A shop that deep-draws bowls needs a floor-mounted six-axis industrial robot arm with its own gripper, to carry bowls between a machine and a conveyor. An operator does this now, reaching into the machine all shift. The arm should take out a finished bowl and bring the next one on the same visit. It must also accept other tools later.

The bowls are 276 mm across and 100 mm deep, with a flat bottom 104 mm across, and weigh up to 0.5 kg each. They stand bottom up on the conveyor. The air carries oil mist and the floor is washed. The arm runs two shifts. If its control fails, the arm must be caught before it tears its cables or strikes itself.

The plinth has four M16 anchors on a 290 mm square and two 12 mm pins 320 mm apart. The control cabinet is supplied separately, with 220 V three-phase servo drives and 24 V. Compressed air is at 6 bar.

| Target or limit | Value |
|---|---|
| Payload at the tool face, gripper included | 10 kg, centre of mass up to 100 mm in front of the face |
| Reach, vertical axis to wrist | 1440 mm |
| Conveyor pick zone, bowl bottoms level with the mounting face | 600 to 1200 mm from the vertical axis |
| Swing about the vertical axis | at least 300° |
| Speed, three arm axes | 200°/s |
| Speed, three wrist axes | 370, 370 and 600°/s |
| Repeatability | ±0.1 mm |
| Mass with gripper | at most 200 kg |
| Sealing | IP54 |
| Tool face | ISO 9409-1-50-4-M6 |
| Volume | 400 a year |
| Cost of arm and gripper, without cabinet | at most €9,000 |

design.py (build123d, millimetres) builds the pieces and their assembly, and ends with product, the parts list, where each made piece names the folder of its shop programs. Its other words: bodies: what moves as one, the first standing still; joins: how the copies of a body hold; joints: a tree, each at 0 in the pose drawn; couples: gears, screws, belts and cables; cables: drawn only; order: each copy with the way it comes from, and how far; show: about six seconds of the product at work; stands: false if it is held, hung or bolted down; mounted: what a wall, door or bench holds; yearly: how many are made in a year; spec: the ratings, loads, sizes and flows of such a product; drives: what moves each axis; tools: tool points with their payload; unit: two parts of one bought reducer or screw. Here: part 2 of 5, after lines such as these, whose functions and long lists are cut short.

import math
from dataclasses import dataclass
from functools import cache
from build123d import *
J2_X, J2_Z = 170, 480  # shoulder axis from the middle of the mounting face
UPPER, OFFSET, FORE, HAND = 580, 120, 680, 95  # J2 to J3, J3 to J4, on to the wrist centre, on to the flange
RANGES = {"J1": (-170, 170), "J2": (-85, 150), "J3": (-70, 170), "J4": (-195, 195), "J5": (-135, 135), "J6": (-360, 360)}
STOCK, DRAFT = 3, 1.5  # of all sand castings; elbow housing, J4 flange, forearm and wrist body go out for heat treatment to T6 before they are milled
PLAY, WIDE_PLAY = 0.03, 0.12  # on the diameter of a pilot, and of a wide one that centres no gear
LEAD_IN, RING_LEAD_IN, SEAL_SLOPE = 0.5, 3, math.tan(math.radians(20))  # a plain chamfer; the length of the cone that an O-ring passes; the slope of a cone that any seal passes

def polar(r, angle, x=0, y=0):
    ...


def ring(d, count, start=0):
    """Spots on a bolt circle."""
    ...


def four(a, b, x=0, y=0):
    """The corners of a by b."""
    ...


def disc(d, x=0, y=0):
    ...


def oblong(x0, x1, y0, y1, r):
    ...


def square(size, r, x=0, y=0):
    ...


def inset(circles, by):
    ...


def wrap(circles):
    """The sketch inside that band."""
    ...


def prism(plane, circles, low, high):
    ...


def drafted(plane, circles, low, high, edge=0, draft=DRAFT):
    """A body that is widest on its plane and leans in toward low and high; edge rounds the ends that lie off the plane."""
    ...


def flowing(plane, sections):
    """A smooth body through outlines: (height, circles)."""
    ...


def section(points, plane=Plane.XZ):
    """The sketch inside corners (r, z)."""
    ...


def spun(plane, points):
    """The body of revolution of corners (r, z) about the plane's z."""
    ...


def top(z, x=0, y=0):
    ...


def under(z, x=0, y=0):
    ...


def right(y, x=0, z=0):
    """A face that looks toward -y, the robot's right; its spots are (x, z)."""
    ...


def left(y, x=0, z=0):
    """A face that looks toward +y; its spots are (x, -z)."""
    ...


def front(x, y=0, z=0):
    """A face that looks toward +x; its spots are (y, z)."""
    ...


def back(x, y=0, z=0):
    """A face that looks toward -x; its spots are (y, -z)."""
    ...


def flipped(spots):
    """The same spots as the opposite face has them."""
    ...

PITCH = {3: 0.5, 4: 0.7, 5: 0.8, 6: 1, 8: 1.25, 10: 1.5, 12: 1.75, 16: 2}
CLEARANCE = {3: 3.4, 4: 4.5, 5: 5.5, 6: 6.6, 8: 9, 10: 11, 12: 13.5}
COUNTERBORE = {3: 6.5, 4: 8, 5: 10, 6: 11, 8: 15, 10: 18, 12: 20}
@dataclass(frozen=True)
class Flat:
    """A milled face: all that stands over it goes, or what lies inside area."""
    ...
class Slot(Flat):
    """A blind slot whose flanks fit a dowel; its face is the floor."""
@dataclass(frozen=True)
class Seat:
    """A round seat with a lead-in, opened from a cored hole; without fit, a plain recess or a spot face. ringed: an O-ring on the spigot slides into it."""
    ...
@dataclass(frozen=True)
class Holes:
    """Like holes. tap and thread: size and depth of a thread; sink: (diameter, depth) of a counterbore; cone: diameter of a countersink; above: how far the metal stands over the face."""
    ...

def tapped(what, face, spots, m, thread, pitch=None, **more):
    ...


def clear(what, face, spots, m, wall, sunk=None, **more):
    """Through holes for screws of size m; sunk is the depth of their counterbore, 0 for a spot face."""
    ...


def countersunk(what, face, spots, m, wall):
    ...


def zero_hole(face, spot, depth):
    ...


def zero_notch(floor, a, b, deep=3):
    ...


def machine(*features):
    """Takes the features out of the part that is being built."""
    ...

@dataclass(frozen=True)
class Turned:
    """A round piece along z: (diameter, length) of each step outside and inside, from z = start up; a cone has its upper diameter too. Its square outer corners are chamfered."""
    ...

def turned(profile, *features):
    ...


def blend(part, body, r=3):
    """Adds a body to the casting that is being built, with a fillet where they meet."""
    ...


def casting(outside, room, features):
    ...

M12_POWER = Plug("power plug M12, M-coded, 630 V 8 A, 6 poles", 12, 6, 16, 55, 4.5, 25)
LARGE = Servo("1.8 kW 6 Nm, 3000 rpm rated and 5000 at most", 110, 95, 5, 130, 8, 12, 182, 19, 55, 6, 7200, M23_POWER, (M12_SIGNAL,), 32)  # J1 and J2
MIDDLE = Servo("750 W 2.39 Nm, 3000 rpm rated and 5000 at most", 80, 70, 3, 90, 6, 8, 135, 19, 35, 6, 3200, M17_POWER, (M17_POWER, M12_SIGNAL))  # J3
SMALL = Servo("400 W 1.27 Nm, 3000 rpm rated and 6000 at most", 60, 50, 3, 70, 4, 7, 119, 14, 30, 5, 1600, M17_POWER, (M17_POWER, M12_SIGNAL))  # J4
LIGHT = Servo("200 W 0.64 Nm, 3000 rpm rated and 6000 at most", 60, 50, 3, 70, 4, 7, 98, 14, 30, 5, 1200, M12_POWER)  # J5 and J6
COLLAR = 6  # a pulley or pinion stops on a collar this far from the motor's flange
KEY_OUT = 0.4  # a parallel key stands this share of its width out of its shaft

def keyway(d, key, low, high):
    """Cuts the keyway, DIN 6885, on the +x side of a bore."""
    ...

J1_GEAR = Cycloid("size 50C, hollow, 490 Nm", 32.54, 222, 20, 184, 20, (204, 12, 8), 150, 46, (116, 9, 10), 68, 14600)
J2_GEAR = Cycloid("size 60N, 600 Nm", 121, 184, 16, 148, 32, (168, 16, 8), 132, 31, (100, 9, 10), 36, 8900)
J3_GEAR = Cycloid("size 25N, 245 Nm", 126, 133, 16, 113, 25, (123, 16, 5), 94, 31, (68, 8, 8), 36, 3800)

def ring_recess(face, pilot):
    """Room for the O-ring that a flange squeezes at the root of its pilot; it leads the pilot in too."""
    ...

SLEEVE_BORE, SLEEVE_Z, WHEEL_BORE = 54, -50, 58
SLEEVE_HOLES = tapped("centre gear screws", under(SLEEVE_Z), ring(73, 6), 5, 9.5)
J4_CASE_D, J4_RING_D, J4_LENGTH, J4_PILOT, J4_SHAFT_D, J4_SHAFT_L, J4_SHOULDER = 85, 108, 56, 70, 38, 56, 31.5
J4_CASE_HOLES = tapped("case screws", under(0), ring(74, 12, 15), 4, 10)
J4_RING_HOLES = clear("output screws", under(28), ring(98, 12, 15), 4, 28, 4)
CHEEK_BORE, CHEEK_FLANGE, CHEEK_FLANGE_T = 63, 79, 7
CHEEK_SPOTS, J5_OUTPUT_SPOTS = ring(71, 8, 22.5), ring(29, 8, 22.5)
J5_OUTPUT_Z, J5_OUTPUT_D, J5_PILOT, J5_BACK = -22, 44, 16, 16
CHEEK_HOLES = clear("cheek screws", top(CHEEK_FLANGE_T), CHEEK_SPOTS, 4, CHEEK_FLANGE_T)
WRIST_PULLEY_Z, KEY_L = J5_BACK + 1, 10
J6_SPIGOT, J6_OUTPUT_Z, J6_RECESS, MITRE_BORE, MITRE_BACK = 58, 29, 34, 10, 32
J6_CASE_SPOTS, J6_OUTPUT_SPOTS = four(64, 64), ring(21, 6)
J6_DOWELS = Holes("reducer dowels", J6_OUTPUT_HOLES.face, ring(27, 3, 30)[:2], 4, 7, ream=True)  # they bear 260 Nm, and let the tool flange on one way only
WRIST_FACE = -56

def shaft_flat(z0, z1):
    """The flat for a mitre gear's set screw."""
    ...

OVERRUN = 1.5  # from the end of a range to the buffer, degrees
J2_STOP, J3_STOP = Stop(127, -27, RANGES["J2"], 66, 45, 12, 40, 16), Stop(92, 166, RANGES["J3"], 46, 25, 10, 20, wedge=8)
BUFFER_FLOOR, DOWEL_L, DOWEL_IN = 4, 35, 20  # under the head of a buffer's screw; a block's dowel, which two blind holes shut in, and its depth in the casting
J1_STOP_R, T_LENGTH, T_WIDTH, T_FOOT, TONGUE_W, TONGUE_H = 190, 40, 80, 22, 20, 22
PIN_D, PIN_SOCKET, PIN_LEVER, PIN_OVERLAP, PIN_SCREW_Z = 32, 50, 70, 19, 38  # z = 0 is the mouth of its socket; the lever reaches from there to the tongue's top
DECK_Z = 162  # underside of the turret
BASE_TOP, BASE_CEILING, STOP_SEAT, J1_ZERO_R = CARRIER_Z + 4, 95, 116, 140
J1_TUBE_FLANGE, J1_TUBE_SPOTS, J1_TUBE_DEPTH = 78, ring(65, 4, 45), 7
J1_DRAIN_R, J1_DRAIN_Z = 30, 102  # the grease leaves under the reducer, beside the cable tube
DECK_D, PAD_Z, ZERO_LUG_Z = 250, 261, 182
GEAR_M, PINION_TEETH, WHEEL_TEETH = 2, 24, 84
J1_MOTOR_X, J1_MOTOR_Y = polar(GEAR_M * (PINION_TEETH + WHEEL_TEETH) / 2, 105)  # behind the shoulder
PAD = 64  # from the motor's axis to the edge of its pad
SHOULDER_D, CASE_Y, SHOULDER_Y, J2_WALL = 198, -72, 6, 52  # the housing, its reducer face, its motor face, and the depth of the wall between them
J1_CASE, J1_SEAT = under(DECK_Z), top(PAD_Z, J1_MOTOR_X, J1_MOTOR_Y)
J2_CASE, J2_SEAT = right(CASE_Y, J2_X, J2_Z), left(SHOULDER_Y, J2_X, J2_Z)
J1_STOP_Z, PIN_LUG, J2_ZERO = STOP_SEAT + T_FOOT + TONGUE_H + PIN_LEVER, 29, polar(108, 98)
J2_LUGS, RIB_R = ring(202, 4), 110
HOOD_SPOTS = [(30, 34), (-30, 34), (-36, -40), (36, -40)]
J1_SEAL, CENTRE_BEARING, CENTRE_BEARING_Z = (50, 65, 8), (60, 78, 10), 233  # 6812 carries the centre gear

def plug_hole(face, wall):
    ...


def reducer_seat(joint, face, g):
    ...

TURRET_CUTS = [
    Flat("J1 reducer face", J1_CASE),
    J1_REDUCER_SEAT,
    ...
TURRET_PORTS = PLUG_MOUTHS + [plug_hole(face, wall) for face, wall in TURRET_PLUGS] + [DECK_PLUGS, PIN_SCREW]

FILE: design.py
@cache
def turret_outside():
    side, face = right(0), -SHOULDER_Y - STOCK
    with BuildPart() as turret:
        with BuildSketch(Plane.XZ.rotated((0, 0, 100))) as deck:
            Polygon((0, DECK_Z - STOCK), (DECK_D / 2, DECK_Z - STOCK), (DECK_D / 2, 238), (0, 256), align=None)
            fillet(deck.vertices().group_by(Axis.X)[-1].sort_by(Axis.Y)[-1], 12)
        revolve(axis=Axis.Z)
        # motor pad and the lug of the zero mark
        blend(turret, drafted(side, oblong(J1_MOTOR_X - PAD, J1_MOTOR_X + PAD - 2, 177, PAD_Z + STOCK + 3.5, 6), -J1_MOTOR_Y - PAD, 12, 4, 1.2), 2)
        add(drafted(side, oblong(-J1_ZERO_R - 14, -100, DECK_Z - STOCK - 0.5, ZERO_LUG_Z, 5), -17, 17, 3))
        # column and shoulder housing, with a buttress under the motor
        blend(turret, drafted(side, [(J2_X, J2_Z, SHOULDER_D / 2), (63, 463, 12), (69, 222, 16), (104, 196, 16), (200, 376, 22)], face, -CASE_Y + STOCK))
        blend(turret, drafted(side, [(182, 346, 12), (69, 346, 12), (69, 222, 12), (102, 200, 12)], -62, 0, 6), 2)
        # the platform round the cable tube, and its web to the column
        add(drafted(side, oblong(-72, 35, 215, PAD_Z + STOCK + 2.5, 6), -20, 92, 4))
        add(drafted(side, oblong(20, 66, 215, PAD_Z + STOCK + 1, 4), -52, 60, 3))
        # the lugs of the J1 stop pin and of the front J2 stop
        nose = J1_STOP_R + PIN_LUG - 6
        add(drafted(side, [(nose, J1_STOP_Z + 6, 6), (nose, 330, 6), (180, 330, 6), (120, J1_STOP_Z + 6, 6)], -PIN_LUG, PIN_LUG, 3, 1.2))
        add(drafted(side, inset(J2_STOP.seat(Pos(J2_X, J2_Z) * J2_STOP.fixed[1]), -2), 0, -CASE_Y + STOCK))
        # two raised ribs, the rib of the zero mark, filler boss and the cover's lugs
        add(drafted(side, [(*polar(r, a, J2_X, J2_Z), 8) for r, a in ((RIB_R - 8, 19), (RIB_R - 8, 41), (70, 30))], face, -CASE_Y - 2, (0, 5)))
        add(drafted(side, [(*polar(r, a, J2_X, J2_Z), 8) for r, a in ((RIB_R - 9, -7), (RIB_R - 9, 6), (70, 0))], face, -CASE_Y - 6, (0, 5)))
        add(drafted(side, [(J2_X + k * J2_ZERO[0], J2_Z + k * J2_ZERO[1], r) for k, r in ((1, 10), (0.8, 15))], face, -CASE_Y + STOCK))
        add(drafted(side, disc(24, *polar(94, 65, J2_X, J2_Z)), face, 40, (0, 4)))
        for x, z in J2_LUGS[:2]:
            add(drafted(side, disc(22, J2_X + x, J2_Z + z), face, 16, (0, 6)))
    return turret.part


@cache
def turret_pockets():
    """The column is an I: a pocket from each side."""
    foot = [(79, 270, 10), (123, 270, 10)]
    return [drafted(right(CASE_Y - 10), [*foot, (153, 322, 10), (142, 332, 10), (79, 302, 10)], CASE_Y - 3, 0, 6, 2), drafted(right(66), [*foot, (159, 326, 10), (79, 326, 10)], 0, 59, 6, 2)]


@cache
def turret_room():
    with BuildPart() as room:
        add(drafted(top(DECK_Z - 10), disc(J1_GEAR.spigot - 2 * STOCK), 0, CENTRE_BEARING_Z - DECK_Z + 10, 2, 0))
        add(drafted(J1_SEAT.offset(10), disc(LARGE.pilot - 2 * STOCK), -81, 0, 6, 0))
        add(prism(top(0), disc(56), 220, PAD_Z + 10))
    return room.part


@cache
def shoulder_room():
    with BuildPart() as room:
        add(drafted(J2_CASE.offset(10), disc(J2_GEAR.spigot - 2 * STOCK), -J2_WALL - 10, 0, 5, 0))
        add(prism(J2_SEAT, disc(LARGE.pilot - 2 * STOCK), -40, 10))
    return room.part


def make_turret():
    return casting(turret_outside(), [*turret_pockets(), turret_room(), shoulder_room()], TURRET_CUTS + TURRET_PORTS)


# ================================================================ cover of the J2 motor, and the hood over the J1 tube
def octagon(flats, r):
    return [(*polar((flats / 2 - r) / math.cos(math.pi / 8), 22.5 + 45 * k), r) for k in range(8)]


COVER_WALL, LUG_H = 5, 14
J2_COVER = [(-STOCK, octagon(189, 30)), (70, octagon(185, 30)), (145, octagon(178, 32)), (222, octagon(164, 36))]
# The leads leave by a notch in the rim, in a slit grommet, so the cover goes on and off with the plugs in place
NOTCH, NOTCH_W, NOTCH_H, NOTCH_LEADS = Plane(Rot(0, 0, 135)), 24, 36, [(-5, 26), (6, 26)]
J2_COVER_HOLES = clear("cover screws", top(LUG_H), J2_LUGS, 5, LUG_H)


def cover_shell(sections, edge, wall=0):
    """A cover's outside, or with wall its room, from outlines at rising heights."""
    with BuildPart() as shell:
        add(flowing(Plane.XY, [(z - wall * (k in (0, len(sections) - 1)), inset(circles, wall)) for k, (z, circles) in enumerate(sections)]))
        fillet(shell.edges().group_by(Axis.Z)[-1], max(edge - wall, 3))
    return shell.part


def j2_cover_outside():
    with BuildPart() as cover:
        add(cover_shell(J2_COVER, 16))
        for x, y in J2_LUGS:
            blend(cover, drafted(top(-STOCK), [(x, y, 9), (0.8 * x, 0.8 * y, 12)], 0, LUG_H + STOCK, 2))
        add(drafted(top(-STOCK), octagon(194, 36), 0, 6 + STOCK, 2))  # bead along the seam
    return cover.part


def j2_cover_room():
    with BuildPart() as room:
        add(cover_shell(J2_COVER, 16, COVER_WALL))
        add(drafted(NOTCH, oblong(70, 104, -NOTCH_W / 2, NOTCH_W / 2, 3), -8, NOTCH_H, (0, 2)))
    return room.part


def make_j2_motor_cover():
    return casting(j2_cover_outside(), j2_cover_room(), [Flat("rim", under(0)), J2_COVER_HOLES])


def make_notch_grommet():
    """It lies in the notch, with a lip on each side of the wall; its slits are not drawn"""
    wall = J2_COVER[0][1][0][0] + J2_COVER[0][1][0][2]
    with BuildPart() as grommet:
        add(drafted(Plane.XY, oblong(wall - 9, wall + 3, -NOTCH_W / 2 - 0.2, NOTCH_W / 2 + 0.2, 1), 0, NOTCH_H + 0.2))
        add(prism(Plane.XY, oblong(wall - 9.5, wall - 6.5, -NOTCH_W / 2 - 3, NOTCH_W / 2 + 3, 1), 0, NOTCH_H + 3))
        add(prism(Plane.XY, oblong(wall, wall + 3.5, -NOTCH_W / 2 - 3, NOTCH_W / 2 + 3, 1), 7, NOTCH_H + 3))
        for (y, z), d in zip(NOTCH_LEADS, LARGE_LEADS):
            extrude(front(wall - 12) * wrap(disc(d, y, z)), 20, mode=Mode.SUBTRACT)
    return grommet.part


# The hood turns with the turret. It shuts the tube's mouth, keeps the leads off its edge and holds their upper ends
HOOD, HOOD_H, HOOD_WALL, HOOD_FOOT, HOOD_HOLE, HOOD_SOCKET_Y = [(0, 0, 38), (-14, -58, 10), (14, -58, 10)], 56, 4, 6, 46, -52
HOOD_HOLES = clear("hood screws", top(HOOD_FOOT), HOOD_SPOTS, 4, HOOD_FOOT)
CONDUIT_D, CLIP_H = 28.5, 26  # corrugated conduit NW 23; its nine lines fill 60% of it
LARGE_LEADS, SMALL_LEADS, VALVE_LEAD = (8, 6), (6, 5), 6  # power and encoder
INNER_R, INNER_ANGLES = 8, {3: (135, 180), 4: (90, 45), 5: (225, 315), 6: (270, 0)}  # the leads lie in two rings round the air hose
OUTER_R, OUTER_ANGLES = 15, {"J1": (80, 35), "J2": (305, 350), "valves": (115,)}
INNER_LEADS = [lead for angles in INNER_ANGLES.values() for lead in zip(angles, SMALL_LEADS)]
OUTER_LEADS = [lead for angles, sizes in zip(OUTER_ANGLES.values(), (LARGE_LEADS, LARGE_LEADS, [VALVE_LEAD])) for lead in zip(angles, sizes)]


def make_cable_hood():
    with BuildPart() as hood:
        add(drafted(Plane.XY, HOOD, 0, HOOD_H, 8, 0))
        extrude(wrap([(*spot, 7) for spot in HOOD_SPOTS]), HOOD_FOOT)
        add(drafted(Plane.XY, inset(HOOD, HOOD_WALL), 0, HOOD_H - HOOD_WALL, 4, 0) & prism(Plane.XY, oblong(-50, 50, HOOD_SOCKET_Y, 50, 1), 0, HOOD_H), mode=Mode.SUBTRACT)
        revolve(Plane.XZ * wrap([(22.5, 10.5, 2), (34, 10.5, 2)]), Axis.Z)  # bell mouth
        extrude(right(HOOD_SOCKET_Y + 5) * wrap(disc(CONDUIT_D + 0.4, 0, CLIP_H)), 30, mode=Mode.SUBTRACT)
        extrude(top(HOOD_H) * wrap(disc(HOOD_HOLE)), -HOOD_WALL - 1, mode=Mode.SUBTRACT)
        machine(HOOD_HOLES)
    return hood.part


def make_hood_grommet():
    """It grips the leads of J1, J2 and the valves; its slits are not drawn"""
    with BuildPart() as grommet:
        revolve(Turned([(HOOD_HOLE + 2.5, 2), (HOOD_HOLE + 0.4, HOOD_WALL), (HOOD_HOLE + 7, 3)], start=-HOOD_WALL - 2).sketch(), Axis.Z)
        for angle, d in OUTER_LEADS:
            extrude(wrap(disc(d, *polar(OUTER_R, 90 + angle))), 10, both=True, mode=Mode.SUBTRACT)
    return grommet.part


# ================================================================ upper arm
HUB_Y = CASE_Y - J2_GEAR.output_z + 3  # the hubs' faces; each has a pilot 3 deep
ARM_PARTING, ARM_BACK, ARM_FLOOR, ARM_WALL, ARM_LEAN_IN = -112, -106, -121, 9, 5  # widest line, inner face, floor of the hollow, slope of the flanks
ARM_OUTLINE = [(0, 0, 84), (703, 215, -650), (0, UPPER, 74), (-703, 215, -650)]
ARM_CROWN = 1089, 268, 1300  # the outer face is bowed: centre (y, z) and radius
ARM_PROFILE = [(-70, -130, 5), (-70, 720, 5), (-125, 720, 5), (-453, 592, -300), (-177, 378, 30), ARM_CROWN, (-160, 32, 30), (-177, -62, -40), (-122, -130, 5)]  # seen from the front
ROOF, CLIP_Y = (62, 382), -141  # the outer face is closed between these heights
ARM_CLIPS = [right(CLIP_Y, 0, z) for z in (0, 390)]
ARM_SEAT, CAP_D, CAP_SPOTS = ARM_FLOOR + 2, 114, ring(100, 3, 90)
ARM_J2_HOLES = clear("J2 carrier screws", right(ARM_SEAT), J2_GEAR.output_spots, 10, HUB_Y - 3 - ARM_SEAT, 0, above=4)
ARM_J3_HOLES = clear("J3 carrier screws", right(ARM_SEAT, 0, UPPER), J3_GEAR.output_spots, 8, HUB_Y - 3 - ARM_SEAT)
ARM_HUBS, ARM_STOPS, J3_ZERO_R = [left(HUB_Y), left(HUB_Y, 0, UPPER)], (J2_STOP, J3_STOP), 86
ARM_STOP_HOLES = [stop.threads(hub, [stop.moving], HUB_Y - ARM_FLOOR + 2 * PITCH[stop.screw]) for stop, hub in zip(ARM_STOPS, ARM_HUBS)]
ARM_ZEROS = [zero_hole(left(ARM_BACK), flipped([J2_ZERO])[0], 9), zero_hole(left(ARM_BACK, 0, UPPER), (0, J3_ZERO_R), ARM_BACK - ARM_FLOOR + 2)]
# Grease goes in on the motor side of J2 and J3, passes the reducer, and leaves by these ports on its output side
ARM_PORTS = [tapped("grease ports", left(HUB_Y - 3, 0, z), spots, 8, HUB_Y - ARM_FLOOR) for z, spots in ((0, [(28, 0), (-28, 0)]), (UPPER, [(0, 0)]))]
ARM_PLUGS = [right(y, x, port.face.origin.Z) for port, y in zip(ARM_PORTS, (ARM_FLOOR, ARM_SEAT)) for x, _ in port.spots]
# A pad on the front flank takes the user's cable bracket
FLANK_PAD = front(60, -118, 286)
FLANK_HOLES = tapped("bracket holes", FLANK_PAD, [(0, 12.5), (0, -12.5)], 6, 8, above=1)
ARM_CUTS = [
    Flat("hub faces", left(HUB_Y)),
    Seat("J2 carrier pilot", left(HUB_Y), J2_GEAR.output, 3),
    Seat("J3 carrier pilot", left(HUB_Y, 0, UPPER), J3_GEAR.output, 3),
    *ARM_STOP_HOLES,
    J2_STOP.dowels(ARM_HUBS[0], [J2_STOP.moving], DOWEL_IN),
    *ARM_ZEROS,
    *ARM_PORTS,
    Seat("hub cap seat", right(ARM_SEAT, 0, UPPER), CAP_D + 2, 0, 0, False, 45),
    ARM_J2_HOLES,
    ARM_J3_HOLES,
    tapped("hub cap screws", right(ARM_SEAT, 0, UPPER), CAP_SPOTS, 4, 9),
    *[tapped("conduit clip screw", face, [(0, 0)], 5, 11, sink=(28, 0), above=STOCK + 1) for face in ARM_CLIPS],
]


@cache
def upper_arm_outside():
    stop_pad = [(*polar(J3_STOP.r + way * (J3_STOP.length - J3_STOP.width + 6) / 2, 90 - J3_STOP.angle, 0, UPPER), J3_STOP.width / 2 + 2) for way in (1, -1)]
    with BuildPart() as arm:
        add(drafted(right(ARM_PARTING), ARM_OUTLINE, ARM_PARTING - ARM_BACK, 110, (4, 0), ARM_LEAN_IN))
        extrude(front(0) * wrap(ARM_PROFILE), 100, both=True, mode=Mode.INTERSECT)
        fillet([e for e in arm.edges() if all(v.Y < ARM_FLOOR for v in e.vertices()) and abs((e @ 0.5).Z - (e @ 0).Z) > 0.01], 4)
        for pad in (square(148, 68), disc(116, 0, UPPER), stop_pad):
            blend(arm, drafted(right(ARM_PARTING), pad, ARM_PARTING - HUB_Y - STOCK, 0), 2)
        ear = [(x, -z, r) for x, z, r in reversed(J2_STOP.seat(J2_STOP.moving))]  # under the J2 stop, on the rear flank
        add(drafted(right(ARM_PARTING), ear, ARM_PARTING - HUB_Y - STOCK, 25, (0, 4)))
        x, _, z = FLANK_PAD.origin
        add(drafted(right(ARM_PARTING), oblong(x - 16, x, z - 24, z + 24, 5), -2, 15, (1.5, 3)))
    return arm.part


@cache
def upper_arm_room():
    with BuildPart() as roof:
        low, high = ROOF  # its upper edge is a shallow V
        extrude(right(-150) * wrap([(95, low + 5, 5), (95, high + 30, 5), (0, high + 20, -30), (-95, high + 30, 5), (-95, low + 5, 5)]), 110)
        extrude(front(0) * wrap(inset([ARM_CROWN], ARM_WALL)), 110, both=True, mode=Mode.SUBTRACT)
    with BuildPart() as room:
        add(drafted(right(ARM_FLOOR), inset(ARM_OUTLINE, ARM_WALL + 1), 0, 105, draft=ARM_LEAN_IN))
        fillet(room.edges().group_by(Axis.Y)[-1], 4)
        add(roof.part, mode=Mode.SUBTRACT)
        add(drafted(right(ARM_FLOOR + 1), oblong(-100, 100, UPPER - 68, UPPER - 60, 3), 0, 22, 2.5), mode=Mode.SUBTRACT)  # ledge under the hub cap
        for face in ARM_CLIPS:
            add(drafted(right(ARM_FLOOR + 1, 0, face.origin.Z), disc(26), 0, ARM_FLOOR + 1 - CLIP_Y + STOCK - 1), mode=Mode.SUBTRACT)
    return room.part


def make_upper_arm():
    return casting(upper_arm_outside(), upper_arm_room(), [*ARM_CUTS, FLANK_HOLES])


HUB_CAP = Turned([(CAP_D, 18)], [(86, 13), (0, 5)])
HUB_CAP_HOLES = countersunk("cap screws", top(HUB_CAP.end), CAP_SPOTS, 4, HUB_CAP.end)


def make_hub_cap():
    return turned(HUB_CAP, HUB_CAP_HOLES)


# ================================================================ elbow
BARREL_D, BARREL_END, ELBOW_WALL = 150, 138, 7
ELBOW_BACK, ELBOW_FRONT = -60, 110
ELBOW_BOX = oblong(-68, 112, -62, 52, 12)
ELBOW_SPOTS, DOWEL_SPOTS = four(156, 90, 22, -5), [(-20, 44.5), (104.5, -5)]
J4_DOWEL_D, J4_DOWEL_DEPTH = 5, 10
J3_CASE, J3_SEAT, J3_WALL = right(CASE_Y, 0, -OFFSET), left(-14, 0, -OFFSET), 38
ELBOW_LUGS = [polar(J3_ZERO_R, a) for a in (270, 180)]  # the zero mark is in the first; both clamp the casting on the mill
BARREL_FACE, BARREL_SPOTS = left(BARREL_END, 0, -OFFSET), ring(136, 4, 45)
INLET_X, INLET_Z = 88, -6  # so far forward that the conduit clears the upper arm by 10 when the J3 buffer is fully squeezed
INLET, INLET_D, INLET_SPOTS = right(CASE_Y, INLET_X, INLET_Z), 32, [(0, 26), (0, -26)]
ELBOW_TIE = 54, -26  # the leads from the inlet are tied to a bar, between it and the wall, so that they can't reach the J4 belt
PAD_SLOPE = 20  # of the valve pad
VALVE_PAD, VALVE_SPOTS = Plane(Pos(ELBOW_BACK, 0, 53) * Rot(0, -PAD_SLOPE, 0)), four(36, 104, 40)
ELBOW_STOPS = [J3_STOP.threads(J3_CASE, [block], depth) for block, depth in zip(J3_STOP.fixed, (28, 19))]
ELBOW_LUG_HOLES = [zero_hole(J3_CASE, ELBOW_LUGS[0], 28), clear("clamping hole", J3_CASE, ELBOW_LUGS[1:], 8, 28)]
BREAK_X, BREAK_Y = -20, -26  # the plate where the forearm's leads are plugged in lies so deep that plugs and leads turn inside the cover
BREAK_FACE, BREAK_SPOTS = back(BREAK_X, BREAK_Y), [(0, 35), (0, -35)]
ELBOW_PLUGS = [(under(-OFFSET - BARREL_D / 2 + 1.5, 0, -38), 28), (back(-BARREL_D / 2 + 1.5, -38, -OFFSET), 28)]
J3_BORES = [reducer_seat("J3", J3_CASE, J3_GEAR), Seat("J3 motor pilot", J3_CASE.offset(-J3_WALL), MIDDLE.pilot, 24, MIDDLE.pilot - 2 * STOCK, above=1)]  # finished in one chucking, so that the two run true
ELBOW_CUTS = [
    Flat("J3 reducer face", J3_CASE),
    *J3_BORES,
    tapped("J3 case screws", J3_CASE, J3_GEAR.case_spots, 5, 15.5),
    *ELBOW_STOPS,
    *ELBOW_LUG_HOLES,
    Seat("cable inlet", INLET, INLET_D, 28, 0, False, through=True),
    tapped("conduit fitting screws", INLET, INLET_SPOTS, 4, 9),
    Flat("barrel end", BARREL_FACE),
    tapped("barrel cap screws", BARREL_FACE, BARREL_SPOTS, 4, 10),
    Seat("J3 motor face", J3_SEAT, 112, 0, MIDDLE.pilot - 2 * STOCK, False, STOCK + 1),
    ring_recess(J3_SEAT, MIDDLE.pilot),
    tapped("J3 motor screws", J3_SEAT, MIDDLE.spots, 6, 13.5),
    Flat("J4 flange face", front(ELBOW_FRONT)),
    tapped("J4 flange screws", front(ELBOW_FRONT), ELBOW_SPOTS, 6, 16.5),
    Holes("J4 flange dowels", front(ELBOW_FRONT), DOWEL_SPOTS, J4_DOWEL_D, J4_DOWEL_DEPTH, ream=True),
    Flat("cover face", back(ELBOW_BACK), oblong(-100, 140, -90, 66, 9)),
    tapped("cover screws", back(ELBOW_BACK), flipped(ELBOW_SPOTS), 5, 12),
    tapped("socket plate screws", BREAK_FACE, BREAK_SPOTS, 5, 9, sink=(16, 0), above=STOCK + 1),
    Flat("valve pad", VALVE_PAD, oblong(-30, 110, -100, 100, 10)),
    tapped("valve plate screws", VALVE_PAD, VALVE_SPOTS, 5, 10.5),
]
ELBOW_PORTS = [plug_hole(face, wall) for face, wall in ELBOW_PLUGS]


@cache
def elbow_outside():
    barrel, side = (0, -OFFSET, BARREL_D / 2 + 1), -CASE_Y + STOCK
    low, rear = ((x, z - OFFSET, 10) for x, z in ELBOW_LUGS)
    with BuildPart() as elbow:
        add(drafted(front(0), ELBOW_BOX, ELBOW_BACK - STOCK, ELBOW_FRONT + STOCK, draft=1.2))
        blend(elbow, prism(right(0), disc(BARREL_D, 0, -OFFSET), -BARREL_END - STOCK, 50), 4)
        add(prism(right(0), [rear, barrel, low, barrel, (ELBOW_FRONT + STOCK - 14, -69, 14), (ELBOW_FRONT + STOCK - 11, 22, 10), (0, 28, 10)], 40, side) & drafted(front(0), oblong(-100, -45, -220, 60, 5), -120, 120))
        add(Solid.make_loft([(front(x) * wrap(oblong(-65 + 0.03 * abs(x), 65 - 0.03 * abs(x), 20, z, 6))).outer_wire() for x, z in ((ELBOW_BACK - STOCK, 55), (0, 78), (20, 77))], ruled=True))
    return elbow.part


@cache
def elbow_room():
    inner = BARREL_D - 2 * ELBOW_WALL
    with BuildPart() as room:
        add(drafted(front(0), inset(ELBOW_BOX, ELBOW_WALL), ELBOW_BACK - 10, ELBOW_FRONT + 10, draft=0.3))
        for y, z in ELBOW_SPOTS:
            add(prism(front(0), disc(19, y, z), ELBOW_BACK - 20, ELBOW_FRONT + 20), mode=Mode.SUBTRACT)
        for y, z in DOWEL_SPOTS:
            add(prism(front(0), disc(14, y, z), ELBOW_FRONT - 18, ELBOW_FRONT + 20), mode=Mode.SUBTRACT)
        add(prism(right(0), disc(BARREL_D, 0, -OFFSET), -150, 80), mode=Mode.SUBTRACT)
        add(prism(J3_CASE, [(*spot, 10) for spot in ELBOW_STOPS[1].spots], -29, 5), mode=Mode.SUBTRACT)
        for spot in INLET_SPOTS:
            add(prism(INLET, disc(12, *spot), -16, 5), mode=Mode.SUBTRACT)
        for y, z in BREAK_SPOTS:
            add(prism(BREAK_FACE, [(y, z, 6.5), (y, z + math.copysign(14, z), 8)], -16, STOCK), mode=Mode.SUBTRACT)
        add(drafted(top(0), disc(10, *ELBOW_TIE), -60, 50, draft=-DRAFT), mode=Mode.SUBTRACT)
        far, cored = J3_CASE.origin.Y - BARREL_END, J3_GEAR.spigot / 2 - STOCK
        add(spun(J3_CASE, [(0, 10), (cored, 10), (cored, -J3_WALL), (32, -J3_WALL), (32, -61), (inner / 2 - 4, -61), (inner / 2, -65), (inner / 2, far + 24), (63.5, far + 16), (63.5, far - 10), (0, far - 10)]))
        add(prism(top(-OFFSET), oblong(-30, 30, 4, 88, 10), 40, 90))
    return room.part


def make_elbow_housing():
    return casting(elbow_outside(), elbow_room(), ELBOW_CUTS + ELBOW_PORTS)


BARREL_CAP = [(-STOCK, disc(BARREL_D)), (28, disc(BARREL_D - 2))]
BARREL_CAP_CUTS = [Flat("rim", under(0)), Holes("screw seats", top(12), BARREL_SPOTS, 0, 0, sink=(COUNTERBORE[4], 0), above=18), clear("cap screws", under(0), BARREL_SPOTS, 4, 12)]


def barrel_cap_outside():
    return cover_shell(BARREL_CAP, 14)


def barrel_cap_room():
    with BuildPart() as room:
        add(cover_shell(BARREL_CAP, 14, COVER_WALL))
        for x, y in BARREL_SPOTS:
            add(drafted(top(30), disc(19, x, y), -40, 0), mode=Mode.SUBTRACT)
    return room.part


def make_barrel_cap():
    return casting(barrel_cap_outside(), barrel_cap_room(), BARREL_CAP_CUTS)


ELBOW_COVER = [(-STOCK, oblong(-66.5, 110.5, -50.5, 60.5, 12)), (24, oblong(-65.5, 109, -43, 59.5, 14)), (54, oblong(-63, 104, -31, 55, 17))]
ELBOW_COVER_CUTS = [
    Flat("rim", under(0)),
    clear("cover screws", top(10), flipped(ELBOW_SPOTS), 5, 12, 0, above=3),
    tapped("air outlet", top(52.4), [(18, 30)], 14, 7, 1, sink=(22, 0), above=2),
]


def elbow_cover_outside():
    with BuildPart() as cover:
        add(cover_shell(ELBOW_COVER, 10))
        for x, y in flipped(ELBOW_SPOTS):
            add(drafted(top(60), square(40, 9, x + math.copysign(10, x), y + math.copysign(10, y)), -48.4, 0, 3), mode=Mode.SUBTRACT)
    return cover.part


def elbow_cover_room():
    with BuildPart() as room:
        add(cover_shell(ELBOW_COVER, 10, COVER_WALL))
        for x, y in flipped(ELBOW_SPOTS):
            add(drafted(top(60), square(50, 14, x + math.copysign(10, x), y + math.copysign(10, y)), -70, 0), mode=Mode.SUBTRACT)
    return room.part


def make_elbow_cover():
    return casting(elbow_cover_outside(), elbow_cover_room(), ELBOW_COVER_CUTS)


FLANGE_T, NOSE_D, NOSE_X = 16, 108, 148
J4_CASE = front(122)
PLATE_T, J4_POST_L, J4_POST_STUD, J4_JACK = 4.76, 45, 8, (24, -46)
J4_MOTOR_Y, J4_MOTOR_X = 63.7, ELBOW_FRONT - J4_POST_L - PLATE_T  # where a belt of 290 puts the motor
J4_POST_SPOTS = four(26, 74, J4_MOTOR_Y)
J4_FLANGE_HOLES = Holes("housing screws", front(ELBOW_FRONT + FLANGE_T - 2), ELBOW_SPOTS, CLEARANCE[6], FLANGE_T, sink=(14, 0), above=4)
J4_FLANGE_CASE_HOLES = clear("J4 case screws", back(ELBOW_FRONT), J4_CASE_HOLES.spots, 4, J4_CASE.origin.X - ELBOW_FRONT)
# One dowel places the flange in a round hole; the other only clocks it, in a slot that points at the first
SLOT_SPOT, ROUND_SPOT = (Vector(spot) for spot in flipped(DOWEL_SPOTS))
SLOT_W, SLOT_TRAVEL = J4_DOWEL_D + 0.02, 0.5
DOWEL_SLOT = [(*tuple(SLOT_SPOT + (ROUND_SPOT - SLOT_SPOT).normalized() * way * SLOT_TRAVEL)[:2], SLOT_W / 2) for way in (1, -1)]
J4_FLANGE_CUTS = [
    Flat("housing face", back(ELBOW_FRONT)),
    J4_FLANGE_CASE_HOLES,
    Holes("dowel", back(ELBOW_FRONT), [(ROUND_SPOT.X, ROUND_SPOT.Y)], J4_DOWEL_D, J4_DOWEL_DEPTH, ream=True),
    Slot("dowel slot", back(ELBOW_FRONT + J4_DOWEL_DEPTH), DOWEL_SLOT, J4_DOWEL_DEPTH),
    tapped("motor posts and tension block", back(ELBOW_FRONT), J4_POST_SPOTS + flipped([J4_JACK]), 5, 9.5),
    Flat("nose", front(NOSE_X)),
    Seat("J4 reducer seat", front(NOSE_X), J4_CASE_D, NOSE_X - J4_CASE.origin.X, 52),
    J4_FLANGE_HOLES,
    zero_notch(front(ELBOW_FRONT + FLANGE_T - 2), (70, 0), (84, 0)),
]


@cache
def j4_flange_outside():
    with BuildPart() as flange:
        add(drafted(front(ELBOW_FRONT - STOCK), inset(ELBOW_BOX, 1.5), 0, FLANGE_T + STOCK, 2))
        blend(flange, drafted(front(ELBOW_FRONT), disc(NOSE_D - 12), 0, NOSE_X + STOCK - ELBOW_FRONT))
    return flange.part

def j4_flange_room():
    return spun(J4_CASE, [(0, -30), (25, -30), (26, STOCK), (37, STOCK), (39, STOCK + 2), (40, 34), (0, 34)])


def make_j4_flange():
    return casting(j4_flange_outside(), j4_flange_room(), J4_FLANGE_CUTS)


# ================================================================ forearm
ROOT_X, ROOT_D, ROOT_T = J4_CASE.origin.X + J4_LENGTH, 107, 17
FORE_H, FORE_W, FORE_WALL, FORK_GAP, FORK_X = 100, 120, 5.5, 88, 572
COVER_X = 345  # centre of the covers' rear end
NECK = [(ROOT_X + 10, 47, 47, 45), (235, 45, 45, 40), (290, 50, 46, 32), (360, 57, 48, 14)]  # x, half width, half height, corner
NECK_ROOM = [(ROOT_X + ROOT_T, square(78, 37)), (235, square(77, 34)), (290, oblong(-43, 43, -39.5, 39.5, 26)), (335, oblong(-47, 47, -41, 41, 14))]
RIGHT_SIDE, LEFT_SIDE = right(-FORE_W / 2), left(FORE_W / 2)
J5_MOTOR_X, J6_MOTOR_X = FORE - 167.5, FORE - 312.5  # where belts of 450 and 740 put the motors
PLATE_SPOTS, BLOCK_X, BLOCK_SPOTS = [(44, -26), (44, 26), (-44, 20), (-44, -20)], 63, [(0, 10), (0, -10)]
COVER_SPOTS = [(COVER_X - 45, 0), (FORE + 45, 0), *[(x, z) for x in (COVER_X, (COVER_X + FORE) / 2, FORE) for z in (45, -45)]]
# Each motor goes in bare by a window in its own side; its plugs lie between the two motors, and go on by a window in the other side
FORE_WINDOWS = [(RIGHT_SIDE, J5_MOTOR_X, 35), (RIGHT_SIDE, J6_MOTOR_X + 40, 40), (LEFT_SIDE, J6_MOTOR_X, 35), (LEFT_SIDE, J5_MOTOR_X - 32, 40)]
J4_TUBE_FLANGE, J4_TUBE_SPOTS = 48, ring(38, 3, 90)
HOSE_RING = top(FORE_H / 2 + 1, 548)
TIE_X, J5_ZERO = 300, 8  # the bar that the wrist's leads are tied to, and the zero mark behind the wrist centre


def side_cuts(side, motor_x):
    return [
        Flat("cover face", side),
        Seat("J5 seat", Plane(side.location * Pos(FORE, 0, 0)), CHEEK_BORE, 18, CHEEK_BORE - 2 * STOCK, through=True),
        tapped("J5 seat screws", side, [(FORE + x, z) for x, z in CHEEK_SPOTS], 4, 10.5),
        tapped("cover screws", side, COVER_SPOTS, 4, 10.5),
        tapped("motor plate screws", side, [(motor_x + x, z) for x, z in PLATE_SPOTS], 5, 19),
        tapped("tension block screws", side, [(motor_x + BLOCK_X, z) for _, z in BLOCK_SPOTS], 4, 14),
    ]


FOREARM_CUTS = [
    *side_cuts(RIGHT_SIDE, J5_MOTOR_X),
    *side_cuts(LEFT_SIDE, J6_MOTOR_X),
    Flat("root face", back(ROOT_X)),
    Seat("J4 output pilot", back(ROOT_X), J4_PILOT, 3.5, 26),
    Seat("cable tube seat", back(ROOT_X + 3.5), J4_TUBE_FLANGE, 3, 26),
    tapped("J4 output screws", back(ROOT_X), J4_RING_HOLES.spots, 4, 12.2),
    tapped("cable tube screws", back(ROOT_X + 6.5), J4_TUBE_SPOTS, 3, 6.5),
    Seat("hose ring seat", HOSE_RING, 42, 0, 0, False, STOCK + 1),
    tapped("hose ring screws", HOSE_RING, [(0, 12), (0, -12)], 4, 9),
    zero_notch(left(ROOT_D / 2 - 1.5), (ROOT_X + 5, 0), (ROOT_X + ROOT_T + 4, 0)),
    zero_notch(top(FORE_H / 2 - 2), (FORE - J5_ZERO, FORK_GAP / 2 - 3), (FORE - J5_ZERO, FORK_GAP / 2 + 8)),
]


def neck_outline(half_w, half_h, r):
    """A rounded oblong whose sides have draft from their middle."""
    y, z = half_w - r, half_h - r
    return [(y, -z, r), (y + 0.04 * z, 0, r), (y, z, r), (-y, z, r), (-y - 0.04 * z, 0, r), (-y, -z, r)]


@cache
def forearm_outside():
    half = FORE_W / 2 + STOCK + 1
    with BuildPart() as forearm:
        extrude(right(0) * wrap([(FORE, 0, FORE_H / 2), (COVER_X, 0, FORE_H / 2)]), FORE_W, both=True)
        add(drafted(top(0), oblong(200, 800, -half, half, 10), -60, 60, draft=1.2), mode=Mode.INTERSECT)
        add(drafted(top(0), oblong(FORK_X, 800, -FORK_GAP / 2, FORK_GAP / 2, 12), -60, 60, draft=-1.2), mode=Mode.SUBTRACT)
        blend(forearm, flowing(front(0), [(x, neck_outline(*sizes)) for x, *sizes in NECK]))
        add(prism(front(0), disc(ROOT_D), 0, 250) & drafted(top(0), oblong(ROOT_X - STOCK - 1.4, ROOT_X + ROOT_T + 1, -70, 70, 3), -60, 60))
        add(drafted(HOSE_RING.offset(-4), disc(38), 0, 4 + STOCK - 1, draft=3))
    return forearm.part


@cache
def forearm_room():
    with BuildPart() as room:
        add(flowing(front(0), NECK_ROOM))
        add(drafted(front(332), oblong(-50, 50, FORE_WALL - FORE_H / 2, FORE_H / 2 - FORE_WALL, 10), 0, FORK_X - 8 - 332, 5, 0))
        extrude(front(ROOT_X - 10) * wrap(disc(26)), 30)
        add(drafted(top(0), disc(10, TIE_X), -FORE_H / 2, FORE_H / 2, draft=-DRAFT), mode=Mode.SUBTRACT)
        for side, x, half in FORE_WINDOWS:
            add(prism(side, oblong(x - half, x + half, -33, 33, 7), -20, 10))
    return room.part


def cheek_holes():
    return [prism(side, disc(CHEEK_BORE - 2 * STOCK, FORE), -20, 10) for side in (RIGHT_SIDE, LEFT_SIDE)]


def make_forearm():
    return casting(forearm_outside(), [forearm_room(), *cheek_holes()], FOREARM_CUTS)


COVER_H, THIN_WALL = 40, 3.6
FORE_COVER = [(z, [(FORE - back_by, 0, r), (COVER_X, 0, r)]) for z, r, back_by in ((-STOCK, 50.2, 0), (10, 48.8, 0), (25, 44, 1), (COVER_H, 37.5, 3))]
FORE_COVER_CUTS = [Flat("rim", under(0)), clear("cover screws", top(10), COVER_SPOTS, 4, 12, 0, above=32), Seat("room for the J5 flange", under(0, FORE), CHEEK_FLANGE + 2, CHEEK_FLANGE_T + 1, 72, False)]


def forearm_cover_outside():
    return cover_shell(FORE_COVER, 4)


def forearm_cover_room():
    with BuildPart() as room:
        add(cover_shell(FORE_COVER, 4, THIN_WALL))
        for x, y in COVER_SPOTS:
            add(drafted(top(45), disc(15.5, x, y), -55, 0), mode=Mode.SUBTRACT)
    return room.part


@cache
def make_forearm_cover():
    return casting(forearm_cover_outside(), forearm_cover_room(), FORE_COVER_CUTS)


# ================================================================ wrist
WRIST_W, WRIST_R, TRUNNION_BORE = 84, 46, 40
TRUNNION_SPOTS = ring(50, 6)
J6_CASE = under(WRIST_FACE)
J5_OUTPUT = right(-FORE_W / 2 - J5_OUTPUT_Z)
WRIST_J5_SEAT, WRIST_PILOT = left(-30), Seat("J5 output pilot", J5_OUTPUT, J5_PILOT, 11, through=True)
WRIST_PLUGS = tapped("grease ports", front(WRIST_R - 2), [(0, -4), (0, -34)], 6, 12, above=3)
WRIST_CUTS = [
    Flat("J6 reducer face", J6_CASE),
    Seat("J6 reducer seat", J6_CASE, J6_SPIGOT, 12, J6_SPIGOT - 2 * STOCK),
    ring_recess(J6_CASE, J6_SPIGOT),
    tapped("J6 case screws", J6_CASE, J6_CASE_SPOTS, 5, 11.5),
    Flat("right face", right(-WRIST_W / 2)),
    Seat("J5 output face", right(-WRIST_W / 2), J5_OUTPUT_D + 1, WRIST_W / 2 + J5_OUTPUT.origin.Y, 0, False),
    WRIST_PILOT,
    Flat("trunnion face", left(WRIST_W / 2)),
    Seat("trunnion seat", left(WRIST_W / 2), TRUNNION_BORE, 18, TRUNNION_BORE - 2 * STOCK, through=True),
    tapped("trunnion screws", left(WRIST_W / 2), TRUNNION_SPOTS, 4, 8.5),
    Holes("seat of the J5 output screws", WRIST_J5_SEAT, [(0, 0)], 0, 0, sink=(38, 0), above=5),
    clear("J5 output screws", J5_OUTPUT, J5_OUTPUT_SPOTS, 4, 11),
    zero_notch(left(WRIST_W / 2 - 3), (WRIST_R - 7, -J5_ZERO), (WRIST_R + 3, -J5_ZERO), 4),
    zero_notch(left(WRIST_W / 2 - 3), (0, -WRIST_FACE - 16), (0, -WRIST_FACE - 5), 4),
]


@cache
def wrist_outside():
    half = WRIST_W / 2 + STOCK
    with BuildPart() as wrist:
        extrude(right(0) * wrap([(0, 0, WRIST_R), (-38, -70, 5), (38, -70, 5)]), WRIST_W, both=True)
        add(drafted(front(0), oblong(-half, half, WRIST_FACE - STOCK, 70, 3), -60, 60, draft=1.2), mode=Mode.INTERSECT)
    return wrist.part


@cache
def wrist_room():
    with BuildPart() as room:
        add(drafted(right(0), [(0, 0, 35), (-27, -32, 8), (27, -32, 8)], -28, 28, 5))
        extrude(J6_CASE.offset(10) * wrap(disc(J6_SPIGOT - 2 * STOCK)), -40)
        extrude(left(20) * wrap(disc(TRUNNION_BORE - 2 * STOCK)), 32)
    return room.part


def make_wrist_body():
    return casting(wrist_outside(), wrist_room(), [*WRIST_CUTS, WRIST_PLUGS])


# ================================================================ gears, pulleys and shafts
TIGHT = 0.01  # journals are k5
PRESSURE, BACKLASH = 20, 0.12  # off each gear: the quench and the centre distance can take 0.2 of the pair's 0.24


def tooth_half_angle(module, teeth, radius):
    """Half the angle that an involute tooth spans at that radius, in degrees."""
    pitch, alpha = module * teeth / 2, math.radians(PRESSURE)
    there = math.acos(min(1, pitch * math.cos(alpha) / radius))
    return math.degrees((math.pi * module / 2 - BACKLASH) / (2 * pitch) + math.tan(alpha) - alpha - math.tan(there) + there)


def tooth_gap(module, teeth, middle=0):
    """The sketch of the gap whose middle lies at that angle."""
    pitch = module * teeth / 2
    root, foot = pitch - 1.25 * module, max(pitch - module, pitch * math.cos(math.radians(PRESSURE)))
    a, b = ([polar(r, middle + way * (180 / teeth - tooth_half_angle(module, teeth, r))) for r in (root, foot, pitch + 0.1 * module, pitch + 1.15 * module)] for way in (1, -1))
    return Face(Wire([Edge.make_line(a[0], a[1]), Edge.make_three_point_arc(*a[1:]), Edge.make_line(a[3], b[3]), Edge.make_three_point_arc(*b[:0:-1]), Edge.make_line(b[1], b[0]), Edge.make_line(b[0], a[0])]))


def spur_teeth(teeth, width):
    """Cuts the gaps from z = 0 up; a tooth points along +x."""
    gap = Solid.extrude(Pos(0, 0, -1) * tooth_gap(GEAR_M, teeth, 180 / teeth), (0, 0, width + 2))
    with PolarLocations(0, teeth):
        add(gap, mode=Mode.SUBTRACT)


WHEEL_W, WHEEL_RECESS, PINION_W = 20, 8, 22
GEAR_Z = DECK_Z - SLEEVE_Z - WHEEL_RECESS
PINION_L = PAD_Z - COLLAR - GEAR_Z
PINION = Turned([(GEAR_M * (PINION_TEETH + 2), PINION_W), (34, PINION_L - PINION_W)], [(LARGE.shaft, PINION_L)])
WHEEL_HUB = CENTRE_BEARING_Z - GEAR_Z
WHEEL = Turned([(GEAR_M * (WHEEL_TEETH + 2), WHEEL_W), (CENTRE_BEARING[0] + 3.5, WHEEL_HUB - WHEEL_W), (CENTRE_BEARING[0] + TIGHT, CENTRE_BEARING[2])],
               [(140, WHEEL_RECESS), (WHEEL_BORE, 5), (SLEEVE_BORE - 1, WHEEL_HUB + CENTRE_BEARING[2] - WHEEL_RECESS - 5)])
WHEEL_HOLES = clear("centre gear screws", top(WHEEL_W), SLEEVE_HOLES.spots, 5, WHEEL_W - WHEEL_RECESS)


def make_j1_pinion():
    with BuildPart() as pinion:
        revolve(PINION.sketch(), Axis.Z)
        spur_teeth(PINION_TEETH, PINION_W)
        keyway(LARGE.shaft, LARGE.key, 0, PINION_L)
    return pinion.part


def make_j1_centre_gear():
    with BuildPart() as wheel:
        revolve(WHEEL.sketch(), Axis.Z)
        spur_teeth(WHEEL_TEETH, WHEEL_W)
        machine(WHEEL_HOLES)
    return wheel.part


J1_LAND_L, J1_CONE = 15, 5  # the cone leads the lip onto its land, as DIN 3760 asks; the land is hardened to 55 HRC and plunge-ground
J1_STEM, J1_MOUTH = J1_SEAL[0] + 1, J1_SEAL[0] - 2 * J1_CONE * SEAL_SLOPE
J1_TUBE = Turned([(J1_TUBE_FLANGE - 0.2, 5.8), (J1_STEM, 129.7), (J1_STEM, 1.5, J1_SEAL[0]), (J1_SEAL[0], J1_LAND_L), (J1_SEAL[0], J1_CONE, J1_MOUTH), (J1_MOUTH, 1)], [(44, 158)])
J1_TUBE_HOLES = countersunk("flange screws", top(5.8), J1_TUBE_SPOTS, 4, 5.8)
J1_TUBE_DRAINS = Holes("grease drains", under(0), ring(2 * J1_DRAIN_R, 4), 5, 6)  # one lies over the base's, however the tube is turned
J4_TUBE = Turned([(J4_TUBE_FLANGE - 0.2, 3), (27, 119)], [(23, 122)])
J4_TUBE_HOLES = countersunk("flange screws", top(3), J4_TUBE_SPOTS, 3, 3)


def make_j1_cable_tube():
    return turned(J1_TUBE, J1_TUBE_HOLES, J1_TUBE_DRAINS)


def make_j4_cable_tube():
    return turned(J4_TUBE, J4_TUBE_HOLES)


def make_lip_seal(shaft, seat, width):
    """A rotary shaft seal, DIN 3760 A; its rubber case is 0.3 over its seat."""
    a, b = shaft / 2, seat / 2 + 0.15
    with BuildPart() as seal:
        revolve(section([(b, 0), (b, width), (a + 1, width), (a + 1, 4), (a - 0.3, 2), (a + 1.5, 1), (a + 2.5, width - 2), (b - 1.5, width - 2), (b - 1.5, 0)]), Axis.Z)
    return seal.part


# Pulleys for HTD 5M belts, 9 wide
BELT_PITCH, BELT_W, BELT_BACK, GROOVE_CUTTER, GROOVE_DEPTH = 5, 9, 1.7, 3.175, 2.2
TOOTH_TIP_R = 0.5  # on both edges of each tooth, as in profile H5M of ISO 13050: it clears the fillets at the roots of the belt's teeth
PULLEY_TEETH, WRIST_PULLEY_TEETH, J4_PULLEY_TEETH, PULLEY_FACE, PULLEY_RIM = 24, 22, 40, 11, 43  # at its full speed J5 asks 5650 rpm of its motor


def pulley_d(teeth):
    return round(teeth * BELT_PITCH / math.pi - 1.14, 2)


PULLEY = Turned([(17.8, 1), (26, 11), (PULLEY_RIM, 1.5), (pulley_d(PULLEY_TEETH), PULLEY_FACE)], [(LIGHT.shaft, 13.5 + PULLEY_FACE)])
WRIST_PULLEY = Turned([(17.8, 1), (PULLEY_RIM, 1.5), (pulley_d(WRIST_PULLEY_TEETH), PULLEY_FACE)], [(LIGHT.shaft, 2.5 + PULLEY_FACE)])
J4_PULLEY = Turned([(54, 12), (pulley_d(J4_PULLEY_TEETH), PULLEY_FACE + 1.5)], [(J4_SHAFT_D, 13.5 + PULLEY_FACE)])  # it has no rim, so the belt slides on with the motor
J4_PULLEY_SCREW = tapped("set screw", front(27, 0, 6), [(0, 0)], 5, 10.5, above=1)
BELT_Z = COLLAR + PULLEY.end - (PULLEY_FACE + BELT_W) / 2  # from a motor's flange to its belt


def mouth_angle(tip):
    """From the middle of a groove to where a tooth's tip radius meets the pulley's outside."""
    return math.degrees(math.asin((GROOVE_CUTTER / 2 + TOOTH_TIP_R) / (tip - TOOTH_TIP_R)))


def pulley_grooves(profile, teeth, past=0):
    r, tip = GROOVE_CUTTER / 2, pulley_d(teeth) / 2
    root, angle = tip - GROOVE_DEPTH + r, mouth_angle(tip)
    flank = polar(tip - TOOTH_TIP_R, angle)[0]
    with BuildSketch(top(profile.end)) as outline:
        with BuildLine():
            CenterArc((root, 0), r, 90, 180)
            for way in (1, -1):
                Line((root, way * r), (flank, way * r))
                RadiusArc((flank, way * r), polar(tip, way * angle), -way * TOOTH_TIP_R)
            Polyline(polar(tip, angle), polar(tip + r, angle), polar(tip + r, -angle), polar(tip, -angle))
        make_face()
    groove = extrude(outline.sketch, profile.outside[-1][1] + past, dir=(0, 0, -1), mode=Mode.PRIVATE)
    with PolarLocations(0, teeth):
        add(groove, mode=Mode.SUBTRACT)


def make_pulley(profile, teeth):
    with BuildPart() as pulley:
        revolve(profile.sketch(), Axis.Z)
        pulley_grooves(profile, teeth)
        keyway(LIGHT.shaft, LIGHT.key, 0, profile.end)
    return pulley.part


def make_j4_pulley():
    with BuildPart() as pulley:
        revolve(J4_PULLEY.sketch(), Axis.Z)
        pulley_grooves(J4_PULLEY, J4_PULLEY_TEETH, 0.3)
        machine(J4_PULLEY_SCREW)
    return pulley.part


def make_belt(span, teeth=WRIST_PULLEY_TEETH):
    """The belt's back, from the driven pulley at the origin to the motor's at x = span; its teeth are not drawn."""
    pulleys = [(0, 0, pulley_d(teeth) / 2), (span, 0, pulley_d(PULLEY_TEETH) / 2)]
    with BuildPart() as belt:
        extrude(wrap(inset(pulleys, -BELT_BACK)), BELT_W, dir=(0, 0, 1))
        extrude(wrap(pulleys), BELT_W, dir=(0, 0, 1), mode=Mode.SUBTRACT)
    return belt.part


MITRE_M, MITRE_TEETH, MITRE_HUB = 1.5, 24, 26
MITRE_SCREW = tapped("set screw", front(MITRE_HUB / 2, 0, MITRE_BACK - 5), [(0, 0)], 4, 9)


@cache
def make_mitre_gear():
    """Its apex is the origin. Shims behind the hub set the backlash; they are not drawn"""
    pitch = MITRE_M * MITRE_TEETH / 2
    heel = Plane((0, 0, 2 * pitch), (1, 0, -1), (1, 0, 1)) * tooth_gap(MITRE_M, MITRE_TEETH * math.sqrt(2))
    gap = Solid.make_loft([Wire([e.transform_geometry(Matrix([[f, 0, 0, 0], [0, f, 0, 0], [0, 0, f, 0], [0, 0, 0, 1]])) for e in heel.edges()]) for f in (0.6, 1.1)], ruled=True)
    with BuildPart() as gear:
        revolve(section([(MITRE_BORE / 2, 13.6), (11, 13.6), (13.05, 11.65), (19.05, 16.95), (15, 21), (MITRE_HUB / 2, 21), (MITRE_HUB / 2, MITRE_BACK), (MITRE_BORE / 2, MITRE_BACK)]), Axis.Z)
        with PolarLocations(0, MITRE_TEETH):
            add(gap, mode=Mode.SUBTRACT)
        machine(MITRE_SCREW)
    return gear.part


# The J6 shaft, its trunnion and the bearing cap; z of shaft and trunnion is the distance from the wrist centre along J5
SHAFT_BEARING, SUPPORT_BEARING, SHAFT_SEAL = (15, 24, 5), (35, 47, 7), (20, 30, 7)  # 6802 and 6807; the lip seal keeps the wrist's grease from bearings and belt
TRUNNION_Z, SHAFT_BEARING_Z, SUPPORT_Z, FLOAT = 34, (42, 72), 62, 1  # the J5 reducer alone locates the wrist: the 6807 floats in its cap
CHEEK_SEAL, CHEEK_LAND_L, CHEEK_CONE = (42, 55, 8), 10.5, 4.5  # its lip faces the fork's gap, and keeps water from the 6807, the belt and the motors; cone and land are made like the shaft's
SEAL_CONE, JOURNAL_L = 3.2, 34.7  # the cone leads the lip onto its land, as DIN 3760 asks; the land is hardened to 55 HRC and plunge-ground
LAND_L = SHAFT_BEARING_Z[0] - MITRE_BACK - SEAL_CONE
J6_SHAFT = Turned([(MITRE_BORE - 0.02, 15), (SHAFT_SEAL[0], LAND_L), (SHAFT_SEAL[0], SEAL_CONE, SHAFT_SEAL[0] - 2 * SEAL_CONE * SEAL_SLOPE), (SHAFT_BEARING[0] + TIGHT, JOURNAL_L), (LIGHT.shaft - 0.02, 13.3)], start=MITRE_BACK - 15)
J6_SHAFT_END = tapped("pulley screw", top(J6_SHAFT.end), [(0, 0)], 5, 12.5)
J6_SHAFT_FLAT = shaft_flat(MITRE_BACK - 9, MITRE_BACK - 1)
KEY_Z = J6_SHAFT.end - 1.5 - KEY_L / 2
KEYSEAT = Flat("keyseat", front(LIGHT.shaft / 2 - (1 - KEY_OUT) * LIGHT.key), [(0, KEY_Z + way * (KEY_L - LIGHT.key) / 2, LIGHT.key / 2) for way in (1, -1)], 3)
TRUNNION = Turned([(TRUNNION_BORE - PLAY, 8), (59, 5), (CHEEK_SEAL[0], CHEEK_LAND_L), (CHEEK_SEAL[0], CHEEK_CONE, CHEEK_SEAL[0] - 2 * CHEEK_CONE * SEAL_SLOPE), (SUPPORT_BEARING[0] + TIGHT, 8), (32, 7)],
                  [SHAFT_SEAL[1:], (SHAFT_BEARING[1], 6.05), (21, 24.9), (SHAFT_BEARING[1], 5.05)], TRUNNION_Z)
SPACER_L = SHAFT_BEARING_Z[1] - SHAFT_BEARING_Z[0] - SHAFT_BEARING[2]
BEARING_SPACER = Turned([(17.8, SPACER_L)], [(SHAFT_BEARING[0] + 0.1, SPACER_L)])  # the pulley's screw clamps both inner rings through it, not through the balls
TRUNNION_HOLES = clear("flange screws", top(47), TRUNNION_SPOTS, 4, 5)
CAP_SPIGOT_L = FORE_W / 2 - SUPPORT_Z + FLOAT + CHEEK_SEAL[2]
BEARING_CAP = Turned([(CHEEK_BORE - PLAY, CAP_SPIGOT_L), (CHEEK_FLANGE, CHEEK_FLANGE_T), (56, 5)], [CHEEK_SEAL[1:], (SUPPORT_BEARING[1], SUPPORT_BEARING[2] + 2 * FLOAT), (43, 2)], -CAP_SPIGOT_L)


def make_j6_shaft():
    return turned(J6_SHAFT, J6_SHAFT_END, J6_SHAFT_FLAT, KEYSEAT)


def make_key():
    with BuildPart() as key:
        extrude(wrap(inset(KEYSEAT.area, 0.005)), LIGHT.key, dir=(0, 0, 1))
    return key.part


def make_trunnion():
    return turned(TRUNNION, TRUNNION_HOLES)


def make_bearing_spacer():
    return turned(BEARING_SPACER)


def make_bearing_cap():
    return turned(BEARING_CAP, CHEEK_HOLES)


# Tool flange, ISO 9409-1-50-4-M6, with a second circle for small grippers; z = 0 lies on the reducer's output
FLANGE_RECESS, HUB_SPOTS, HUB_DOWEL = 31.5, ring(40, 4, 22.5), [polar(20, 75)]  # the dowel lets the gripper on one way only
RIM_GAP = 0.3  # so that the flange seats on its pilot's face, under the screws
TOOL_FLANGE = Turned([(J6_RECESS - PLAY, 5 + RIM_GAP), (63, HAND + WRIST_FACE - J6_OUTPUT_Z - RIM_GAP)], [(0, 9), (FLANGE_RECESS, 6)], -5)
TOOL_FLANGE_SCREWS = clear("reducer screws", top(4), J6_OUTPUT_SPOTS, 4, 9, 4.2)
TOOL_FLANGE_CUTS = [
    TOOL_FLANGE_SCREWS,
    Holes(J6_DOWELS.what, under(TOOL_FLANGE.start), flipped(J6_DOWELS.spots), J6_DOWELS.d, 5.5, ream=True),
    tapped("tool screws", top(TOOL_FLANGE.end), ring(50, 4, 45), 6, 12.5),
    tapped("gripper screws", top(TOOL_FLANGE.end), HUB_SPOTS, 5, 12),
    Holes("tool dowel", top(TOOL_FLANGE.end), [(25, 0)], 6, 12, ream=True),
    Holes("gripper dowel", top(TOOL_FLANGE.end), HUB_DOWEL, 4, 6, ream=True),
    zero_notch(top(TOOL_FLANGE.end - 4), (0, -30), (0, -36), 4.5),
]


def make_tool_flange():
    return turned(TOOL_FLANGE, *TOOL_FLANGE_CUTS)


# ================================================================ cut from sheet
@dataclass(frozen=True)
class Sheet:
    """A flat piece on z = 0: its outline, its cut-outs, and holes that are drilled afterwards."""
    t: float
    outline: list
    openings: list
    drilled: list = ()


def cut_out(sheet):
    with BuildPart() as piece:
        with BuildSketch():
            add(wrap(sheet.outline))
            for opening in sheet.openings:
                add(wrap(opening), mode=Mode.SUBTRACT)
        extrude(amount=sheet.t)
        machine(*sheet.drilled)
    return piece.part


def holes(d, spots):
    return [disc(d, x, y) for x, y in spots]


def slots(spots):
    """For M5, with 2 of travel each way."""
    return [[(x + 2, y, 2.75), (x - 2, y, 2.75)] for x, y in spots]


def tapped_through(what, t, spots, m, pitch=None):
    return tapped(what, top(t), spots, m, t + 2.5 * (pitch or PITCH[m]), pitch)


PANEL_T, DISC_T = 1.9, 2.28
MOTOR_PLATE_HOLES = [tapped_through("motor screws", PLATE_T, LIGHT.spots, 4)]
WRIST_MOTOR_PLATE = Sheet(PLATE_T, [(45, -25, 8), (45, 25, 8), (-25, 25, 8), (-45, 20, 8), (-45, -20, 8), (-25, -25, 8)], [disc(LIGHT.pilot + 0.4), *slots(PLATE_SPOTS)], MOTOR_PLATE_HOLES)
J4_PLATE_SPOTS = [(y - J4_MOTOR_Y, z) for y, z in J4_POST_SPOTS]
J4_MOTOR_PLATE = Sheet(PLATE_T, [(25, -25, 6), (25, 25, 6), (15, 37, 6), (-28, 40, 3), (-28, -40, 3), (15, -37, 6)], [disc(SMALL.pilot + 0.4), *slots(J4_PLATE_SPOTS)], MOTOR_PLATE_HOLES)
BREAK_SOCKETS = [(y, z) for y in (-11, 11) for z in (11, -11)]  # power of J5 and J6, and their encoders
SOCKET_PLATE = Sheet(PLATE_T, [(12, -12, 8), (12, 12, 8), (*BREAK_SPOTS[0], 7), (-12, 12, 8), (-12, -12, 8), (*BREAK_SPOTS[1], 7)], holes(CLEARANCE[5], BREAK_SPOTS),
                     [tapped_through("sockets", PLATE_T, BREAK_SOCKETS, M12_POWER.thread, 1)])
FLANK = J1_STOP_R * math.sin(math.radians(180 - RANGES["J1"][1] - OVERRUN / 3)) - PIN_D / 2  # where the pin meets the J1 buffer
J1_BUFFER = Sheet(TONGUE_H, oblong(-T_LENGTH / 2 - 5, T_LENGTH / 2 + 5, -FLANK, FLANK, 3),
                  [oblong(0.2 - T_LENGTH / 2, T_LENGTH / 2 - 0.2, 0.2 - TONGUE_W / 2, TONGUE_W / 2 - 0.2, 0.5)])
PINION_WASHER = Sheet(PLATE_T, disc(30), [disc(CLEARANCE[6])])
PULLEY_DISC = Sheet(DISC_T, disc(PULLEY_RIM), [disc(CLEARANCE[5])])  # it guides the belt, and carries the end screw's preload across the pulley's bore
